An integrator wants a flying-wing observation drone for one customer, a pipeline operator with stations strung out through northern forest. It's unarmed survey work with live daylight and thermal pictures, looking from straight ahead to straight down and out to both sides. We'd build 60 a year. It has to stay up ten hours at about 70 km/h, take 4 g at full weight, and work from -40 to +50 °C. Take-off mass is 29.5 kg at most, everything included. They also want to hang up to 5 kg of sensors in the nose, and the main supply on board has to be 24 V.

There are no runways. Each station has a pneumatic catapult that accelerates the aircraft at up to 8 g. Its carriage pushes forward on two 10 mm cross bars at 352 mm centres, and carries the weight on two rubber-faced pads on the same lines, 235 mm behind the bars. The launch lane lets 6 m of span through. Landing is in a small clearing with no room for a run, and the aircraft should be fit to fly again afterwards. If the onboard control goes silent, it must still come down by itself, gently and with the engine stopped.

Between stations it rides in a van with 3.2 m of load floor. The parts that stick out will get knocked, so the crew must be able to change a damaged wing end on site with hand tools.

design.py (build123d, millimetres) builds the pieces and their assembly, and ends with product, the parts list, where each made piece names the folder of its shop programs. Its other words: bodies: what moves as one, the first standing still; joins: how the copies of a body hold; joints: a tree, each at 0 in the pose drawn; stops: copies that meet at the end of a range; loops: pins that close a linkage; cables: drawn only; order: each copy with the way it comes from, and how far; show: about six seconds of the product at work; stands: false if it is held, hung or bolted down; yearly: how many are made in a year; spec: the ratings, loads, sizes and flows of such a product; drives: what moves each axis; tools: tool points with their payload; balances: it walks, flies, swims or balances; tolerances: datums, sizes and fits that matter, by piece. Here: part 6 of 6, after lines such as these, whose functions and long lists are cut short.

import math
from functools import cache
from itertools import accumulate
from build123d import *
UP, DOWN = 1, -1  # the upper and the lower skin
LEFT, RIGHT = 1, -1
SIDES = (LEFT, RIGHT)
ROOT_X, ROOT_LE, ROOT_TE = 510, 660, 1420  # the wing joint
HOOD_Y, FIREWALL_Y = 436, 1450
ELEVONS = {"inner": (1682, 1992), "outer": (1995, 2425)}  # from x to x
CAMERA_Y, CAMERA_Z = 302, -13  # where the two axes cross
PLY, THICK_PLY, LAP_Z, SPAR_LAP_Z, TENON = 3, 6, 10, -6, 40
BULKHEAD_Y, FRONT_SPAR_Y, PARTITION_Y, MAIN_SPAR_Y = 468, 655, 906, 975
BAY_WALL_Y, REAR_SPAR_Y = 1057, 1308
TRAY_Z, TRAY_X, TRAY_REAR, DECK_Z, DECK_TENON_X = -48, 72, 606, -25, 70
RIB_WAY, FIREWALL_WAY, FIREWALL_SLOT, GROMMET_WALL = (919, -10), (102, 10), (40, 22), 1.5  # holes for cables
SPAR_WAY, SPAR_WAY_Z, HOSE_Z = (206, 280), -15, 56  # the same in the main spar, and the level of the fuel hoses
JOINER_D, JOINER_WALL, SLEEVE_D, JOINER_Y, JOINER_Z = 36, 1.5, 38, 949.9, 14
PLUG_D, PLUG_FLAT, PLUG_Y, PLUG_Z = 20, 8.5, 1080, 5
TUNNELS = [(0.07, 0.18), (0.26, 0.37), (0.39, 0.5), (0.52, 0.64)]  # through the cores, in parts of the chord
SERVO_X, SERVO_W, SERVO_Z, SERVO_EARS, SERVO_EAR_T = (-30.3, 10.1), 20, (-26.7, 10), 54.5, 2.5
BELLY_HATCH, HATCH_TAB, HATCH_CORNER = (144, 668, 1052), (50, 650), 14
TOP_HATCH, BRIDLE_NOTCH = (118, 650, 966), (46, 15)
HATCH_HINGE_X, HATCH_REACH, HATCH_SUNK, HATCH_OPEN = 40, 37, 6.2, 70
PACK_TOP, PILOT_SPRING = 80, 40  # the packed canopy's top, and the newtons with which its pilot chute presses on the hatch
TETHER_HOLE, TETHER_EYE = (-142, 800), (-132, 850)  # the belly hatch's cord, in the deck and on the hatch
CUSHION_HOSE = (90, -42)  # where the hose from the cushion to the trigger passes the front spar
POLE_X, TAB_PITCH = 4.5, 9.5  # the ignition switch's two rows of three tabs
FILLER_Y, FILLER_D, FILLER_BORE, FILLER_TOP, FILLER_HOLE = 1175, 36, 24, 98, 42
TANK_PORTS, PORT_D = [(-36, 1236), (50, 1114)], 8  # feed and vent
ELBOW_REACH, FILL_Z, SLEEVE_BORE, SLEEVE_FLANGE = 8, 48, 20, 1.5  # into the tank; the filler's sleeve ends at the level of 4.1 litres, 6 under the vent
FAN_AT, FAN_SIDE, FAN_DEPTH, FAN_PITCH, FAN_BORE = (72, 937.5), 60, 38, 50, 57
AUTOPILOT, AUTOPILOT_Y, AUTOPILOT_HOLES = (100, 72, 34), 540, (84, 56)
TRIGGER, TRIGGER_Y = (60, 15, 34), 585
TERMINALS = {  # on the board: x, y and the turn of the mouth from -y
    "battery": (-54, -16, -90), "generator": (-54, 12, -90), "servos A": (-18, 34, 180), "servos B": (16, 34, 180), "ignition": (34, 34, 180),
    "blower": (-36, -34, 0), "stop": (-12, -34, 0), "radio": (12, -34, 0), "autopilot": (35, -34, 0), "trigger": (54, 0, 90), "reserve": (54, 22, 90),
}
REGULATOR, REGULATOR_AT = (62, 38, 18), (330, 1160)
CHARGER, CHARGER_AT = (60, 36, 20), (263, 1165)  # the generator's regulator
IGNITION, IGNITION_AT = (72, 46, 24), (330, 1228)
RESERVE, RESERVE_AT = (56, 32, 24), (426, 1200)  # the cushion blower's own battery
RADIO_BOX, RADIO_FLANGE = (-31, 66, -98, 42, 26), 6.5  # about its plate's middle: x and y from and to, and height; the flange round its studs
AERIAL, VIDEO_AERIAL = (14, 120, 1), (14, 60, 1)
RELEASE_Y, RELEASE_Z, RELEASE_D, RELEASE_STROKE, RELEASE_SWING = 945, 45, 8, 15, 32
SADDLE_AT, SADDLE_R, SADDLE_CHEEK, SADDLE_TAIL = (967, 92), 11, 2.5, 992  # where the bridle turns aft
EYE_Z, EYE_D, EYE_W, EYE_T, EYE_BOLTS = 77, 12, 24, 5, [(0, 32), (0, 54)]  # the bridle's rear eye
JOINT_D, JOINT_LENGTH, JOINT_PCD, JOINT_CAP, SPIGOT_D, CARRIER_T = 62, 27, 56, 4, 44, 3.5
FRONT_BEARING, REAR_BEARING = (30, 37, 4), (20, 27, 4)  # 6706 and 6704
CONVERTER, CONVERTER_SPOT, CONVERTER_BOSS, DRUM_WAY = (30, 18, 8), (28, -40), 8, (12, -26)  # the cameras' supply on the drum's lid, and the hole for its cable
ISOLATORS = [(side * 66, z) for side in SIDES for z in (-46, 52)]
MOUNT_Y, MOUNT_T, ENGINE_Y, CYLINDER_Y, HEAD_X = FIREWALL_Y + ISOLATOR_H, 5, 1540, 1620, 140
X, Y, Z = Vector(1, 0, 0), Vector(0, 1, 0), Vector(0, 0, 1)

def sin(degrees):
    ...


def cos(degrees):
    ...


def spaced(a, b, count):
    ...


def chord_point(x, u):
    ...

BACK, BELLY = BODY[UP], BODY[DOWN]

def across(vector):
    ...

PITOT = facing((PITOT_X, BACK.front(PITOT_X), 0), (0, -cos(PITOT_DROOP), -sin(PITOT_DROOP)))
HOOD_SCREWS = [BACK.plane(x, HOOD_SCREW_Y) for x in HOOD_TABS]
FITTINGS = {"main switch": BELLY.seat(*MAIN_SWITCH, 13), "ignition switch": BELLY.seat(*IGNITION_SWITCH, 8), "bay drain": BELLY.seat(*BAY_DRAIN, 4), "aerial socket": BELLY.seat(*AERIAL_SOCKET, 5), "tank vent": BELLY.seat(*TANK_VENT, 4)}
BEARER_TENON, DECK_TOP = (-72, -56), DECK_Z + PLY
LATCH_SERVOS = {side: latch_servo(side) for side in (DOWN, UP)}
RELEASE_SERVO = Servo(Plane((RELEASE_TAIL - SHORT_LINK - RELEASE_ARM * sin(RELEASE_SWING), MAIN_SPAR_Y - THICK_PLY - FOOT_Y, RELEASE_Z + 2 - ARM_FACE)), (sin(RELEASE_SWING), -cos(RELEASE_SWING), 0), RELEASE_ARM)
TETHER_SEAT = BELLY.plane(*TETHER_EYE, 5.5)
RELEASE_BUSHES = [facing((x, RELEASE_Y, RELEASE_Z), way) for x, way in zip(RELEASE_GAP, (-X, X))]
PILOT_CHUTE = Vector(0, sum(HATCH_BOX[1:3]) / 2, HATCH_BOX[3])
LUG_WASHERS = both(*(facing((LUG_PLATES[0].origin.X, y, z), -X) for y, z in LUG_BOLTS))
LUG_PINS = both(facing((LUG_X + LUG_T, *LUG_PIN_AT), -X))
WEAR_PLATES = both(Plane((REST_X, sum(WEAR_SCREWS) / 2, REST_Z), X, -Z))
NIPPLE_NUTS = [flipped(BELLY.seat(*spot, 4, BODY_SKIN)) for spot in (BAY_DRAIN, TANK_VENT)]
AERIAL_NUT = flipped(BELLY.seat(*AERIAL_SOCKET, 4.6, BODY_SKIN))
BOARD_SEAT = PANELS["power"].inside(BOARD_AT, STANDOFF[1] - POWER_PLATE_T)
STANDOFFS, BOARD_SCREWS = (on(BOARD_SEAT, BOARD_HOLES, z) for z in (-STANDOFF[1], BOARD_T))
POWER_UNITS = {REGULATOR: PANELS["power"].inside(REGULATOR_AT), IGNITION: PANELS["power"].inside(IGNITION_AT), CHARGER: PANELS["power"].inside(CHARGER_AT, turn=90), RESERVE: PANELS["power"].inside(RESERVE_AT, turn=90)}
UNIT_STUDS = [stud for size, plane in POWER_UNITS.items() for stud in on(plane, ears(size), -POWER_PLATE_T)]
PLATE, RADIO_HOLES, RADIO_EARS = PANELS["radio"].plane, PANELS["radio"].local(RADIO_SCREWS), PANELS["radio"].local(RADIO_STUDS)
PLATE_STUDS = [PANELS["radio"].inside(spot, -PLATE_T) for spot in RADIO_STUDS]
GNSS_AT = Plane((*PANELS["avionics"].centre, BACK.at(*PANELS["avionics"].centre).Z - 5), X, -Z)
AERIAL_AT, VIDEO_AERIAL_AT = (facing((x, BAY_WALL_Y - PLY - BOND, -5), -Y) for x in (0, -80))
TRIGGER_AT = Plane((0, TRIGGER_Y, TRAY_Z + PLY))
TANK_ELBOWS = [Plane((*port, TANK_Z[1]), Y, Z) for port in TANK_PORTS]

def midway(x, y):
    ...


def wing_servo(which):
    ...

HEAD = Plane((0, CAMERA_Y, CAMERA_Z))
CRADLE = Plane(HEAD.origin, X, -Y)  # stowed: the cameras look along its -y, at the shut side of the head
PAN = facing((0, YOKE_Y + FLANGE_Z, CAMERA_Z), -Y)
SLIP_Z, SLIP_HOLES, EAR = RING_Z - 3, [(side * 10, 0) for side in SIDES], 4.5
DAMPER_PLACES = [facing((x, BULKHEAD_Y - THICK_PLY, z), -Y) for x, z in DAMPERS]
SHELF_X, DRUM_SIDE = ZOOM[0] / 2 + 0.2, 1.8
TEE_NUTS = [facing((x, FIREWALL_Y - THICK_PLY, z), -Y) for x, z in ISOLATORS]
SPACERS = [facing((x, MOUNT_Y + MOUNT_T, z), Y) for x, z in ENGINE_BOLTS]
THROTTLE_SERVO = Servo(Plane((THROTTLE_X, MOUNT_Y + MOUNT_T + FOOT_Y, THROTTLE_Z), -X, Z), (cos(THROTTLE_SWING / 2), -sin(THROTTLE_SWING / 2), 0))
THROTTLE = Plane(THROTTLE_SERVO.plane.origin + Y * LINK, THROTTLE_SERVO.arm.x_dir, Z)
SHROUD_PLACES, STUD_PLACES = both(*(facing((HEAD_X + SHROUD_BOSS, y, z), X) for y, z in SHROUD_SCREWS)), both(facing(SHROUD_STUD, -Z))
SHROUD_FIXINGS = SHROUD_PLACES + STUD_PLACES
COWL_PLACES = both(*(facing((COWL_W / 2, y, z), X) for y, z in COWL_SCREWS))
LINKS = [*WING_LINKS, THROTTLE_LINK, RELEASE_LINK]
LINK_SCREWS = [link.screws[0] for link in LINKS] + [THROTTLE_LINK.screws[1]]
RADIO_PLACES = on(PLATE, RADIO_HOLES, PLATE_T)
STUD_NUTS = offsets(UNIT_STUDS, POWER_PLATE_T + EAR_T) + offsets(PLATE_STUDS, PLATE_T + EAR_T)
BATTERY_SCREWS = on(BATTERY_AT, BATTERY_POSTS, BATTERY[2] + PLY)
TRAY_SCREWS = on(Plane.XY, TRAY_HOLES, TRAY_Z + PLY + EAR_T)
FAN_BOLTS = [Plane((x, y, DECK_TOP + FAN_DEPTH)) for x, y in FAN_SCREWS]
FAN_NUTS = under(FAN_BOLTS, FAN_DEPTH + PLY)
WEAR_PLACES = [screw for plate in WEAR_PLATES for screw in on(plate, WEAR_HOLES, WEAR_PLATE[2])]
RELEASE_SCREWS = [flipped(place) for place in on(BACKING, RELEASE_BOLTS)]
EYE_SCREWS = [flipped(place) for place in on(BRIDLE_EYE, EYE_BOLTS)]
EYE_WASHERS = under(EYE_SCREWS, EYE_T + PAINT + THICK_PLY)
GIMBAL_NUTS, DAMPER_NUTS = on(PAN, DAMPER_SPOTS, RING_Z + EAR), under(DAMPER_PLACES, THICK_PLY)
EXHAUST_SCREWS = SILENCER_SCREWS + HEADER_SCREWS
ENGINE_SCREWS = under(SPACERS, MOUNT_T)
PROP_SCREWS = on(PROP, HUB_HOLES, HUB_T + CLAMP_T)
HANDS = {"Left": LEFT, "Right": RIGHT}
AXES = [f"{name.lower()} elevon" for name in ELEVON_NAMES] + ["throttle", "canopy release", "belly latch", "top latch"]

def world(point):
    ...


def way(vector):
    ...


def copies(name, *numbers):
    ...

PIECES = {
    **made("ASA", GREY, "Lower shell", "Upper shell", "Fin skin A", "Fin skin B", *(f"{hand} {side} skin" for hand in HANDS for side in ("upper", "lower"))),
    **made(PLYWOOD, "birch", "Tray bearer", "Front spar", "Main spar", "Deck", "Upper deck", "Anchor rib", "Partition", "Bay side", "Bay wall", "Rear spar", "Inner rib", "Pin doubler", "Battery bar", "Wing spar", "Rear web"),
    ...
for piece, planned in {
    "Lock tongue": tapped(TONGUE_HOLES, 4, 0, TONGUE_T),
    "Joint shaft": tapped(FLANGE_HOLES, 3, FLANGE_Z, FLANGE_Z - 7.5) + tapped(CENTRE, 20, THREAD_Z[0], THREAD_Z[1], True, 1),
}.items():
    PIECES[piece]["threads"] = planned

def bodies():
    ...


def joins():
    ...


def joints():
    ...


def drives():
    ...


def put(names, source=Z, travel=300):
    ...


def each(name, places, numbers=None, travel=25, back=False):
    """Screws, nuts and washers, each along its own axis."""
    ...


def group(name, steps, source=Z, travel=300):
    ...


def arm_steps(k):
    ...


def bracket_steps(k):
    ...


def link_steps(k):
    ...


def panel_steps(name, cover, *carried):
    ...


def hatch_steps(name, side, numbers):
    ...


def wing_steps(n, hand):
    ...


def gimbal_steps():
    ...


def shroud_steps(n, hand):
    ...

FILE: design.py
def engine_steps():
    unit = ["Engine-1", "Crankshaft-1", "Throttle lever-1", *copies("Rocker cover", 1, 2, 3, 4)]
    exhaust = [put("Silencer-1"), put("Header-1", X, 40), put("Header-2", -X, 40), put(copies("Exhaust gasket", 1, 2), Z, 20)]
    return [
        put("Engine mount-1"), *bracket_steps(5), *each("Engine spacer", SPACERS, travel=80), put(unit, Y, 100), *each("Engine bolt", ENGINE_SCREWS, travel=100), *link_steps(5), *each("Link screw", LINK_SCREWS, [7]),
        *each("Cowl spacer", COWL_PLACES), put("Centre cowl-1", -Z, 100), *each("Cowl screw", COWL_PLACES),
        *shroud_steps(1, "Left"), *shroud_steps(2, "Right"), *each("Shroud washer", SHROUD_FIXINGS), *each("Shroud screw", SHROUD_PLACES, travel=40), *each("Shroud floor screw", STUD_PLACES, travel=50),
        *group("exhaust", exhaust, -Z, 100), *each("Exhaust washer", EXHAUST_SCREWS, travel=60), *each("Exhaust screw", EXHAUST_SCREWS, travel=60),
        put(copies("Isolator half", 1, 2, 3, 4), -Y, 20), put(copies("Isolator half", 5, 6, 7, 8), Y, 20),
    ]

def order():
    release = [put("Release block-1"), *each("Release bush", RELEASE_BUSHES, travel=60), put("Release pin-1", -X, 80)]
    bay = [
        put("Deck-1"), put("Partition-1"), put(copies("Bay side", 1, 2)),
        put("Cushion blower-1"), *each("Blower screw", FAN_BOLTS, travel=50), *each("Blower nut", FAN_NUTS),
        *group("front spar", [put("Front spar-1"), put("Pitot socket-1", -Y, 30), *bracket_steps(7), *bracket_steps(8), put("Latch seal-1", Z, 20)], -Y, 40),
        put(copies("Anchor rib", 1, 2), Y, 40), *group("release", release, Y, 140), *group("main spar", [put("Main spar-1"), *bracket_steps(6)], Y, 140),
        put(copies("Backing plate", 1, 2), Y, 100), *each("Release bolt", RELEASE_SCREWS), put("Upper deck-1", Y, 120),
        *group("bay wall", [put("Bay wall-1"), put(["Telemetry aerial-1", "Video aerial-1"], -Y, 20)], Y, 40),
        *link_steps(6), put("Release guide screw-1", Z, 80),
        *group("nose frame", [put(copies("Tray bearer", 1, 2)), put("Tray-1"), put("Nose bulkhead-1", -Y, 40), *each("Gimbal damper", DAMPER_PLACES), *each("Damper nut", DAMPER_NUTS)], -Y, 80),
    ]
    tank = [put("Fuel tank-1"), {"put": copies("Tank strap", 1, 2), "in_place": "threaded"}, put(["Feed elbow-1", "Vent valve-1"], Z, 40)]
    firewall = [put("Firewall-1"), put(copies("Firewall grommet", 1, 2), -Y, 20), *each("Tee nut", TEE_NUTS)]
    firewall += [put("Bridle eye-1", Y, 20), put("Eye bush-1", Y, 20), *each("Eye bolt", EYE_SCREWS), *each("Eye washer", EYE_WASHERS), *each("Eye nut", EYE_WASHERS)]
    steps = [put("Lower shell-1"), put([f"{name}-1" for name in ("Middle frame", "Power frame", "Battery frame", "Radio frame", "Left lock block", "Right lock block")])]
    steps += [put([f"{hand} {piece}-1" for hand in HANDS for piece in ("nose lap", "lower front core", "tail core")])]
    steps += [put("Main switch-1", -Z, 40), put("Ignition switch-1", -FITTINGS["ignition switch"].z_dir, 150), put("Ignition switch nut-1", FITTINGS["ignition switch"].z_dir, 40)]
    steps += [put(f"{name.capitalize()}-1", FITTINGS[name].z_dir, 30) for name in ("bay drain", "tank vent", "aerial socket")] + each("Nipple nut", NIPPLE_NUTS) + each("Aerial nut", [AERIAL_NUT])
    steps += [put(copies("Inner rib", 1, 2)), *group("bays", bay), *({"put": [f"Lug plate-{n}"], "path": [[-5 * side, 0, 0], [0, 0, 150]]} for n, side in enumerate(SIDES, 1))]
    steps += [put(["Upper centre cap-1", "Lower centre cap-1"], X, 1040), put("Rear spar-1"), *group("firewall", firewall), put(copies("Tail cheek", 1, 2)), put("Pitot tube-1", PITOT.z_dir, 80)]
    for n, side in enumerate(SIDES, 1):
        steps += [*group(f"root rib {n}", [put(f"Root rib-{n}"), put([f"Pin doubler-{2 * n - 1}", f"Wing socket-{n}"], -X * side, 40)], X * side, 60), put(f"Centre sleeve-{n}", X * side, 380)]
    backing = ["Avionics frame-1", "Rear frame-1", "Roof core-1", *(f"{hand} {which} core-1" for hand in HANDS for which in ("upper front", "middle"))]
    steps += [*group("upper shell", [put("Upper shell-1"), put(backing, -Z)]), put("Bridle saddle-1", BACK.at(0, TOP_HATCH[2]) - BACK.at(0, SADDLE_TAIL), 34)]
    steps += [put(copies("Launch lug", 1, 2), -Z, 160), *each("Lug washer", LUG_WASHERS, travel=60), *each("Lug bolt", LUG_WASHERS, travel=70), *each("Lug pin", LUG_PINS, travel=40, back=True)]
    steps += [put([f"{hand} {piece}-1" for hand in HANDS for piece in ("rest", "strip")], -Z, 60), *each("Wear plate", WEAR_PLATES), *each("Wear plate screw", WEAR_PLACES)]
    steps += [*panel_steps("middle", "Middle panel", *tank), put("Filler grommet-1", Z, 40), put("Filler sleeve-1", Z, 70), put("Filler cap-1", Z, 40)]
    units = [*each("Panel stud", UNIT_STUDS, back=True), *each("Board standoff", STANDOFFS, back=True), put(["Power board-1", "Servo regulator-1", "Generator regulator-1", "Ignition unit-1", "Reserve battery-1"], BOARD_SEAT.z_dir, 40)]
    steps += panel_steps("power", "Power panel", *units, *each("Stud nut", STUD_NUTS, range(1, 9)), *each("Board screw", BOARD_SCREWS))
    steps += panel_steps("battery", "Battery panel", put("Battery-1"), put("Battery bar-1"), *each("Battery bar screw", BATTERY_SCREWS))
    steps += panel_steps("radio", "Radio plate", *each("Plate stud", PLATE_STUDS, back=True), put("Radio-1", -PLATE.z_dir, 40), *each("Stud nut", STUD_NUTS, range(9, 13)), *each("Radio screw", RADIO_PLACES))
    steps += [*group("engine", engine_steps(), Y, 200), *({"put": [f"Isolator bolt-{n}"], "path": [[0, 41, 0], [0, 0, math.copysign(80, z)]]} for n, (_, z) in enumerate(ISOLATORS, 1))]
    steps += [put("Propeller-1", Y, 60), put("Propeller clamp plate-1", Y, 40), *each("Propeller bolt", PROP_SCREWS, travel=60), put("Spinner-1", Y, 40)]
    steps += [*group("gimbal", gimbal_steps(), -Y, 100), *each("Gimbal nut", GIMBAL_NUTS)]
    steps += [{"group": "hood", "steps": [put("Nose hood-1"), put(["Hood lip-1", *copies("Hood post", 1, 2)], Y, 40)]}, {"put": ["@hood"], "path": [[0, -21, -4.2], [0, -280, 0]]}, *each("Hood screw", HOOD_SCREWS)]
    steps += [put(["Autopilot-1", "Parachute trigger-1"]), *each("Tray screw", TRAY_SCREWS), *panel_steps("rear", "Rear cover")]
    steps += [put("Landing cushion-1", -Z, 100), *hatch_steps("Belly", DOWN, (1, 2)), *arm_steps(7), put("Latch cap-1", -Z, 30), put("Parachute-1", Z, 150), *hatch_steps("Top", UP, (3, 4)), *arm_steps(8)]
    steps += panel_steps("avionics", "Avionics cover", put("Satellite antenna-1", -Z, 40))
    return steps + [step for n, hand in enumerate(HANDS, 1) for step in wing_steps(n, hand)]


def elevons(left, right):
    return {axis: angle for axis, angle in zip(AXES, (left, left, right, right))}


def cable(d, colour, *points, body="airframe"):
    """Through points of one body; a point on another is given as (body, point)."""
    named = [point if isinstance(point, tuple) and isinstance(point[0], str) else (body, point) for point in points]
    spots = [Vector(point) for _, point in named]
    steps = [(b - a).normalized() for a, b in zip(spots, spots[1:])]
    headings = [a + b for a, b in zip(steps[:1] + steps, steps + steps[-1:])]
    return {"d": d, "finish": f"{colour} rubber", "through": [[owner, world(spot), way(heading)] for (owner, _), spot, heading in zip(named, spots, headings)]}


def terminal(name, out=0):
    """The mouth of a terminal on the power board, or a point so far in front of it."""
    x, y, turn = TERMINALS[name]
    return BOARD_SEAT.from_local_coords(Vector(x, y, 6) + Vector(sin(turn), -cos(turn), 0) * (5 + out))


def lane(x, z=SPAR_WAY_Z):
    """Aft along the inner rib: through the front spar, under the joiner and through the main spar."""
    return [(x, FRONT_SPAR_Y - 22, z + 22), (x, FRONT_SPAR_Y + 20, z + 22), (x, JOINER_Y - 50, z), (x, JOINER_Y + 8, z), (x, MAIN_SPAR_Y + 8, z)]


def from_autopilot(x, lane_x):
    top, side = TRAY_Z + PLY + AUTOPILOT[2] + 8.5, math.copysign(1, lane_x)
    return [(x, AUTOPILOT_Y, top), (x + side * 8, AUTOPILOT_Y + 4, top + 22), (side * 90, 572, 34), (lane_x - side * 36, 596, 18)]


def wing_cables(side):
    """Each through a tunnel of the core."""
    for which, shares in zip(ELEVONS, TUNNELS[:1:-1]):
        end, u = wing_servo(which).plane.from_local_coords((5, 0, SERVO_Z[0] - 0.3)), sum(shares) / 2
        run = [midway(x, chord_point(x, u)) for x in spaced(620, end.X - 70, 5)]
        plug = [Vector(ROOT_X + 24.5, PLUG_Y + 20 * (u - 0.51), PLUG_Z), Vector(ROOT_X + 44, PLUG_Y + 260 * (u - 0.53), PLUG_Z)]
        turn = [midway(end.X - 22, 1650), midway(end.X - 12, 1680), end - Vector(9, 7, 0)] if which == "outer" else [end - Vector(24, 10, 4)]
        yield cable(3.5, "black", *(p if side == LEFT else across(p) for p in [*plug, *run, *turn, end]))


BRIDLE_TURN = [(-2, FIREWALL_Y - 16, EYE_Z), (0, FIREWALL_Y + 6, EYE_Z), (0, FIREWALL_Y + 16, EYE_Z + 9), (0, FIREWALL_Y + 4, EYE_Z + 17), (4, FIREWALL_Y - 24, EYE_Z + 6)]
TAIL_WAY = [(236, REAR_SPAR_Y - 30), (226, REAR_SPAR_Y + 12), (168, 1372), (141, 1406), (124, 1429), (FIREWALL_WAY[0], FIREWALL_Y - 3), (88, 1468)]


def tail_way(side, aft, z):
    """Through the rear spar and the inner rib, and out through the firewall."""
    return [(side * (x + aft * (k < 2)), y + aft * (k == 2), -3 if k < 3 else z * (0.5 if k == 3 else 1)) for k, (x, y) in enumerate(TAIL_WAY)]


def in_ball(*points, frame=HEAD):
    return [frame.from_local_coords(point) for point in points]


def along_back(x):
    """A strand of the bridle: over the saddle, and aft past the filler cap, taped down."""
    over = [Vector(x, SADDLE_AT[0], SADDLE_AT[1]) + Vector(0, -cos(a), sin(a)) * (SADDLE_R + 2.4) for a in (10, 50, 90)]
    return over + [BACK.at(x * spread, y) + Z * rise for y, spread, rise in ((SADDLE_TAIL, 1, 4), (1030, 1.5, 2.5), (FILLER_Y, 6, 2.5), (1290, 3, 2.5), (1335, 2.2, 2.5), (1380, 1.4, 2.5))]


def servo_supply(x, y):
    return POWER_UNITS[REGULATOR].from_local_coords((x, y, 10))


def ignition_lead(x, end):
    """At the ignition unit's front (-1) or rear (1)."""
    return POWER_UNITS[IGNITION].from_local_coords((x, end * (IGNITION[1] / 2 + 0.3), 17))


def switch_pole(side):
    return FITTINGS["ignition switch"].from_local_coords((side * POLE_X, 0, -33.3))


def radio_socket(y):
    return PLATE.from_local_coords((RADIO_BOX[1] + 8.3, y, -14))


PITOT_WAY = [(-416, 684, 11), (-392, 696, 10), (-362, 680, 10), (-350, 648, 10), (-296, 606, 8), (-160, 586, 30), (-76, 560, 6), (-AUTOPILOT[0] / 2 - 0.3, 548, -22)]
TRIGGER_TOP = TRIGGER_AT.origin + Z * (TRIGGER[2] + 0.3)

# Bus, 24 V 6 A: the generator through its regulator, a 10 A fuse and the board's diodes; the heated battery through the main switch and a 15 A fuse.
#   The battery's leads are laced together all the way, and cross the body behind the main spar, so that their field does not turn the compass.
#   Each branch has a fuse of its own: servos A and B, radio, gimbal, logic and, through a MOSFET each, the ignition and the cushion's blower.
#   The reserve battery feeds the blower's branch alone, behind a diode, so that the blower also runs on a dead bus.
# Servo rails, 7.4 V 10 A each, fused again at every outlet: A for the inner elevons and the throttle, B for the outer elevons.
#   The servos have their own drivers and sensors, and the autopilot gives their signals.
# Recovery, 7.4 V: the trigger's own cell, for the two latch servos and the canopy release. It acts on command, or when the autopilot falls silent or the aircraft tumbles:
#   by its own two lines to the board, whatever the autopilot's pins do, it cuts the ignition, waits 2 s for the propeller to stop, opens both latches and starts the blower.
#   It frees the canopy only after the cushion's pressure has passed 2 kPa, which the blower can't reach.
#   Ground safety: while the ignition switch is off, its second pole shorts the trigger's safety input, and the trigger rests. A broken lead leaves it armed.
# Logic, 5 V 2 A: the board's converter, for the autopilot and the satellite antenna.
# Gimbal, 24 V 3 A: each motor and its encoder have a drive on their own side of the joint. The slip ring's 12 ways carry only
#   the 24 V for the tilt drive and the cameras' supply (2 x 2 ways, 2 A), CAN (2) and two video lines (4).
# Cameras, 12 V 0.5 A and 5 V 0.5 A: the twin converter in the drum, for the zoom camera (0.25 A) and the thermal camera (0.2 A).
# Stop: the ignition switch lies in the ignition's supply, whose MOSFET drops out when the autopilot's signal falls, or the trigger pulls its gate down.
# Each lead and hose to a unit on a panel or cover has a keyed plug or a clip and 200 mm of slack, so that the panel can be lowered; drawn taut
CABLES = [
    cable(4, "red", (-290.7, 826, -5), (-262, 800, -4), (-240, 740, 2), *lane(-236)[1::-1], (-214, 600, 10), (-186, 582, 2), FITTINGS["main switch"].from_local_coords((0, 0, -20.3))),  # battery to main switch
    cable(4, "red", FITTINGS["main switch"].from_local_coords((0, 7, -20.3)), (-182, 576, 6), (-208, 601, 15), *lane(-231), (-208, 1003, 0), (-168, 1007, 10), (168, 1007, 12), (220, 1034, 2), terminal("battery", 16) + Y * 2.5, terminal("battery") + Y * 2.5),  # main switch to board
    cable(4, "black", (-290.7, 850, -5), (-262, 866, -10), (-240, 910, SPAR_WAY_Z), *lane(-236)[3:], (-212, 1008, 0), (-168, 1012, 10), (168, 1012, 10), (226, 1034, -6), terminal("battery", 16) - Y * 2.5, terminal("battery") - Y * 2.5),  # battery return
    cable(4, "red", terminal("generator"), terminal("generator", 14) + Y * 4, (252, 1098, -12), POWER_UNITS[CHARGER].from_local_coords((-CHARGER[0] / 2 - 0.3, 11, 10))),
    cable(6, "black", POWER_UNITS[CHARGER].from_local_coords((CHARGER[0] / 2 + 0.3, 11, 10)), (248, 1232, -8), *tail_way(LEFT, 0, 20), (74, 1500, 18), (49, 1528, 8), (47, 1550, -2), (37.5, 1561, -10)),
    *(cable(4, "red", terminal(f"servos {rail}"), servo_supply(TERMINALS[f"servos {rail}"][0], -REGULATOR[1] / 2 - 0.3)) for rail in "AB"),
    cable(5, "black", *from_autopilot(30, 272), *lane(272), (300, 1030, 14), (330, 1100, 10), servo_supply(0, -REGULATOR[1] / 2 - 0.3)),  # the servos' signals, and the throttle's rail
    cable(4, "black", *from_autopilot(22, 262), *lane(262), (300, 992, -8), (340, 992, -12), terminal("autopilot", 12), terminal("autopilot")),
    cable(3, "black", terminal("ignition"), terminal("ignition", 16), (384, 1150, -6), (378, 1186, -8), ignition_lead(26, -1)),
    cable(3, "black", switch_pole(RIGHT), (-98, 556, 4), (-70, 590, 32), (0, 606, 34), (180, 598, 22), *lane(226), (270, 1000, -12), terminal("stop", 10), terminal("stop")),
    cable(3, "black", terminal("blower"), terminal("blower", 12), (252, 999, -17), *lane(238)[:2:-1], (228, 932, -22), (204, 921, -18), (168, *RIB_WAY), (FAN_AT[0] + FAN_SIDE / 2 + 0.3, 932, -12)),
    cable(3, "black", terminal("radio"), terminal("radio", 12), (336, 992, 4), (240, 1008, 20), (168, 1016, 22), (-168, 1016, 22), (-232, 1050, 4), (-248, 1096, -14), radio_socket(28)),
    cable(4, "black", *from_autopilot(-22, -262), *lane(-262), (-250, 1060, -14), (-252, 1102, -20), radio_socket(24)),  # radio's data and video
    cable(3, "brown", radio_socket(0), (-242, 1122, -14), (-214, 1050, 20), (-168, 1022, 32), (168, 1022, 32), (204, 1010, 6), FITTINGS["aerial socket"].offset(-12.3).origin),  # coaxial
    cable(2, "brown", radio_socket(-26), (-240, 1140, -12), (-204, 1052, 28), (-168, 1004, 30), (-70, 1004, 32), (-14, 1030, 10), AERIAL_AT.offset(AERIAL[2] + 0.3).origin),
    cable(2, "brown", radio_socket(-52), (-232, 1160, -10), (-200, 1050, 10), (-168, 998, 20), (-110, 1004, 14), (-82, 1034, 0), VIDEO_AERIAL_AT.offset(VIDEO_AERIAL[2] + 0.3).origin),
    cable(5, "black", servo_supply(REGULATOR[0] / 2 + 0.3, -12), (384, 1140, 2), (440, 1090, 6), (ROOT_X - 24.5, PLUG_Y, PLUG_Z)),
    cable(5, "black", servo_supply(-REGULATOR[0] / 2 - 0.3, -12), (289, 1143, -21), (282, 1120, 6), (226, 1044, 10), (168, 1024, -2), (-168, 1024, -2), (-250, 1030, 16), (-430, 1070, 14), (24.5 - ROOT_X, PLUG_Y, PLUG_Z)),
    *(lead for side in SIDES for lead in wing_cables(side)),
    cable(3, "black", TRIGGER_TOP - X * 13, TRIGGER_TOP + Vector(-16, 4, 16), (-90, 590, 32), (-178, 596, 18), *lane(-214)[:2], (-212, 870, -10), (-196, 912, -10), (-168, *RIB_WAY), (-146, 919, -6), (-84, 926, -2), (-70, 946, 5), RELEASE_SERVO.plane.from_local_coords((SERVO_X[1] + 0.3, 0, -23))),
    cable(3, "black", *from_autopilot(-26, -224), *lane(-224), (-228, 1100, 0), *tail_way(RIGHT, 0, 6), (-70, 1492, 0), (-44, 1498, -4), (-20, 1492, -2), THROTTLE_SERVO.plane.from_local_coords((2, 0, SERVO_Z[0] - 0.3))),
    *(cable(3, "black", TRIGGER_TOP - X * (6 * side), TRIGGER_TOP + Vector(-6 * side, 5, 14), (4 * side, 614, 10 * side + 4), LATCH_SERVOS[side].plane.from_local_coords((0, -4, SERVO_Z[0] - 16)), LATCH_SERVOS[side].plane.from_local_coords((0, 0, SERVO_Z[0] - 0.3))) for side in (DOWN, UP)),
    cable(3, "black", (-12, AUTOPILOT_Y + 3, -2.5), (-14, 552, 12), (-18, 574, 10), TRIGGER_TOP - X * 20),  # watchdog, command and charge
    cable(3, "red", switch_pole(LEFT), (-88, 568, -6), (-58, 583, 10), TRIGGER_TOP + Vector(-33, 0, 16), TRIGGER_TOP - X * 26),  # ground safety
    cable(3, "red", TRIGGER_TOP + X * 22, TRIGGER_TOP + Vector(30, 2, 16), (90, 590, 12), (214, 604, 8), *lane(250), (290, 1004, 6), (380, 1010, 0), (412, 1034, -10), terminal("trigger", 16), terminal("trigger")),  # ignition cut and blower
    cable(3, "red", POWER_UNITS[RESERVE].from_local_coords((-RESERVE[0] / 2 - 0.3, 0, 14)), (420, 1140, -12), (412, 1104, -14), terminal("reserve", 14), terminal("reserve")),  # reserve battery
    cable(3, "white", *((CUSHION_HOSE[0], y, CUSHION_HOSE[1]) for y in (BELLY_HATCH[1] + 23.7, FRONT_SPAR_Y + 15, FRONT_SPAR_Y - PLY / 2, FRONT_SPAR_Y - 15)), (66, 604, -28), (48, 588, -22), TRIGGER_AT.from_local_coords((TRIGGER[0] / 2 + 0.3, 0, 22))),  # the cushion's pressure
    cable(3, "black", (8, AUTOPILOT_Y - 3, -2.5), (14, 530, 30), (-10, 524, 52), (-6, 544, 70), GNSS_AT.offset(14.3).origin),
    cable(4, "black", (0, AUTOPILOT_Y - 4, -2.5), (0, 530, 12), (0, 504, 4), (0, 476, -12), PAN.offset(SLIP_Z - 1.8).origin),  # to the slip ring
    cable(3, "black", (-7, AUTOPILOT_Y - 4, -2.5), (-7, 528, 16), (-4, 500, 10), (0, 470, -1), *(PAN.from_local_coords((0, y, z)) for y, z in ((24, -55), (31, -46), (34, -39), (37.7, -35)))),  # to the pan drive
    cable(2.4, "black", *(PAN.from_local_coords(point) for point in ((9, 37.7, -36), (7, 30, -39), (2, 23, -38), (0, 21, -32), (0, 21, -23.3)))),  # pan motor and encoder
    cable(3, "black", PAN.offset(-17.7).origin, *in_ball((0, 94, 2), (0, 84.5, 0), (0, 81, -9), (-3, 79.5, -22), (-6, 75, -38.7)), body="camera pan"),
    cable(2.4, "black", *in_ball((10, 75, -38.7), (17, 80, -20), (24, 80.5, -4), (32, 79, 0), (46, 69, 0), (60, 52, 0), (68, 37, 0), (69, 29, 0), (64.5, 21.3, 0), (55.3, 21, 0)), body="camera pan"),  # tilt motor and encoder
    cable(
        3, "black", *in_ball((-22, 75, -38.7), (-27, 79, -27), (-34, 74, -17), (-35, 50, -6), (-38, 20, 0), (-34, 3, 0)),
        *(("camera tilt", point) for point in in_ball((-27, 1, -7), (-25.5, 8, -19), (-SHELF_X - 1, *DRUM_WAY), (-8, 22, -36), (5.9, 30, -42), frame=CRADLE)), body="camera pan",
    ),  # 24 V to the cameras' supply, with their video and control; it twists on the tilt axis
    cable(2, "black", *in_ball((10, 38, -30.7), (8, 44, -22), (2, 45, -10), (0, 36.3, -4), frame=CRADLE), body="camera tilt"),  # 12 V to the zoom camera
    cable(2, "black", *in_ball((5.9, 18, -37), (0, 10, -32), (0, -2.7, -30), frame=CRADLE), body="camera tilt"),  # 5 V to the thermal camera
    cable(5, "black", ignition_lead(-12, 1), (296, 1270, -4), *tail_way(LEFT, 16, 9)[1:], (80, 1496, 28), (50, 1530, 34), (46, 1570, 38), (56, 1612, 32), (82, 1628, 30), (109, CYLINDER_Y + 8, 30)),  # plug leads
    cable(5, "black", ignition_lead(8, 1), (312, 1276, -4), *tail_way(LEFT, 30, -1)[1:], (66, 1500, -8), (0, 1518, -12), (-42, 1522, -4), (-48, 1546, 22), (-47, 1580, 33), (-58, 1614, 32), (-82, 1628, 30), (-109, CYLINDER_Y + 8, 30)),
    cable(2.4, "black", ignition_lead(-28, 1), (282, 1268, -4), *tail_way(LEFT, 8, 26)[1:], (72, 1498, 40), (44, 1526, 44), (34, 1552, 36), (26.5, 1560, 16.5)),  # the engine's Hall sensor
    cable(5, "yellow", TANK_ELBOWS[0].from_local_coords((14.3, 0, 6)), (TANK_PORTS[0][0], 1276, 63), *((TANK_PORTS[0][0], y, HOSE_Z) for y in (REAR_SPAR_Y, FIREWALL_Y)), (-38, 1510, 56), (-38, 1548, 44), THROTTLE.origin - X * 13.5),  # fuel hose
    cable(5, "yellow", TANK_ELBOWS[0].offset(-ELBOW_REACH - 0.3).origin, (-36, 1232, 14), (-24, 1222, -26), (0, 1196, -42)),  # pick-up; a felt clunk filter weights its end
    cable(4, "yellow", TANK_ELBOWS[1].from_local_coords((14.3, 0, 6)), *((TANK_PORTS[1][0], y, z) for y, z in ((FILLER_Y, 68), (1260, 65), (REAR_SPAR_Y, HOSE_Z))), (94, 1354, 48), (126, 1378, 22), (134.5, 1384, -14), FITTINGS["tank vent"].offset(-10.3).origin),
    *(cable(3, "white", PITOT.offset(-50.3).origin + Z * rise, *(Vector(point) + Z * rise for point in PITOT_WAY)) for rise in (-1.6, 1.6)),  # ram and static pressure
    cable(4, "white", (-6, PARTITION_Y - 14, 70), (-6, PARTITION_Y, 82), (-4, 926, 76), (-1.8, 941, 60), (-1.8, RELEASE_Y, RELEASE_Z + RELEASE_D / 2 + 0.3)),  # the bridle's front leg
    cable(4, "white", (2.8, RELEASE_Y, RELEASE_Z + RELEASE_D / 2 + 0.3), (1, 949, 66), *along_back(-5), *BRIDLE_TURN, *along_back(5)[::-1], (6, 944, 82), (6, PARTITION_Y, 82), (6, PARTITION_Y - 14, 70)),  # its rear leg
    cable(2, "white", *(PILOT_CHUTE + Vector(x, y, -1.5) for x, y in ((0, 36.3), (8, 58), (24, 80))), ("top hatch", PILOT_CHUTE + Vector(28, 85, 0))),  # the top hatch leaves with the pilot chute
    cable(
        2, "white", (*TETHER_HOLE, DECK_TOP + 0.3), (*TETHER_HOLE, DECK_Z - 5), (-144, 770, -42), (-144, 690, -42), (-137, 674, -42), (-130, 690, -44), (-127, 790, -50),
        *(("belly hatch", TETHER_SEAT.from_local_coords(point)) for point in ((7, 6, -2), (0, 0, 0))),
    ),  # on these 330 mm of cord the belly hatch trails beside the cushion, and stays 250 ahead of the propeller
]

FRONT_SEATS, REAR_SEATS = ([[d / 2, 0, z - sizes[2] / 2] for d in sizes[:2]] for sizes, z in ((FRONT_BEARING, 0), (REAR_BEARING, -JOINT_LENGTH)))


def bearing_fit(point, size, **closer):
    return {"at": point, "size": size, "ra": 0.8, **closer}


product = {
    "name": "Flying wing observation drone",
    "yearly": 60,
    "pieces": PIECES,
    "bodies": bodies(),
    "joins": joins(),
    "joints": joints(),
    "loops": [{"between": [f"{axis} rod", axis], "type": "ball", "at": world(link.ends[1]), "axis": way(link.seats[1].z_dir)} for axis, link in zip(AXES, LINKS)],
    "stops": [{"joint": f"{name.lower()} hatch", "at": HATCH_OPEN, "between": [f"{name} hatch-1", f"Hatch bracket-{n}"]} for name, n in (("Belly", 1), ("Top", 3))],
    "drives": drives(),
    "tools": [{"on": "Nose bulkhead-1", "at": world((0, BULKHEAD_Y, CAMERA_Z + 30)), "payload_kg": 5}],
    "balances": True,
    "stands": False,
    "cables": CABLES,
    "order": order(),
    "tolerances": {
        "Joint shaft": {"general": "ISO 2768-mK", "datums": [[FRONT_BEARING[0] / 2 + 0.5, 0, 0], FRONT_SEATS[0]], "features": [bearing_fit(FRONT_SEATS[0], "js6"), bearing_fit(REAR_SEATS[0], "js6", position=0.03)]},
        "Joint housing": {"general": "ISO 2768-mK", "datums": [[SPIGOT_D / 2 + 2, 0, 0], FRONT_SEATS[1]], "features": [bearing_fit(FRONT_SEATS[1], "H7")]},
        "Joint cap": {"general": "ISO 2768-mK", "datums": [[JOINT_PCD / 2, 0, -JOINT_LENGTH], REAR_SEATS[1]], "features": [bearing_fit(REAR_SEATS[1], "H7")]},
    },
    "show": [
        {"move": {"throttle": 60, "propeller": 1080, "camera pan": 225, "camera tilt": 130, **elevons(20, -20)}, "seconds": 1.5, "steady": True},
        {"move": {"propeller": 2520, "camera pan": 120, "camera tilt": 190, **elevons(-20, 20)}, "seconds": 1.5, "steady": True},
        {"move": {"throttle": 0, "propeller": 3240, "camera pan": 0, "camera tilt": 0, **elevons(-15, -15)}, "seconds": 1.5},
        {"move": {"top latch": 90, "belly latch": 90, **elevons(0, 0)}, "seconds": 0.5},
        {"move": {"top hatch": HATCH_OPEN, "belly hatch": HATCH_OPEN}, "seconds": 1},
        {"move": {"canopy release": RELEASE_STROKE}, "seconds": 0.5},
    ],
    # Its centre of gravity lies 1108 behind the nose when dry and 1115 when full, 8 to 9 % of the mean chord ahead of the neutral point.
    "spec": {
        "size": [5300, None, None], "grams": 29500, "volts": 24, "celsius": [-40, 50],
        "loads": [{"on": "Top hatch-1", "newtons": PILOT_SPRING, "way": way(Z), "at": world(PILOT_CHUTE)}],
        "flows": [{"of": "petrol", "bar": 0.1, "bore": 2.5, **{port: world(elbow.from_local_coords((12, 0, 6))) for port, elbow in zip(("out", "in"), TANK_ELBOWS)}}],
    },
}
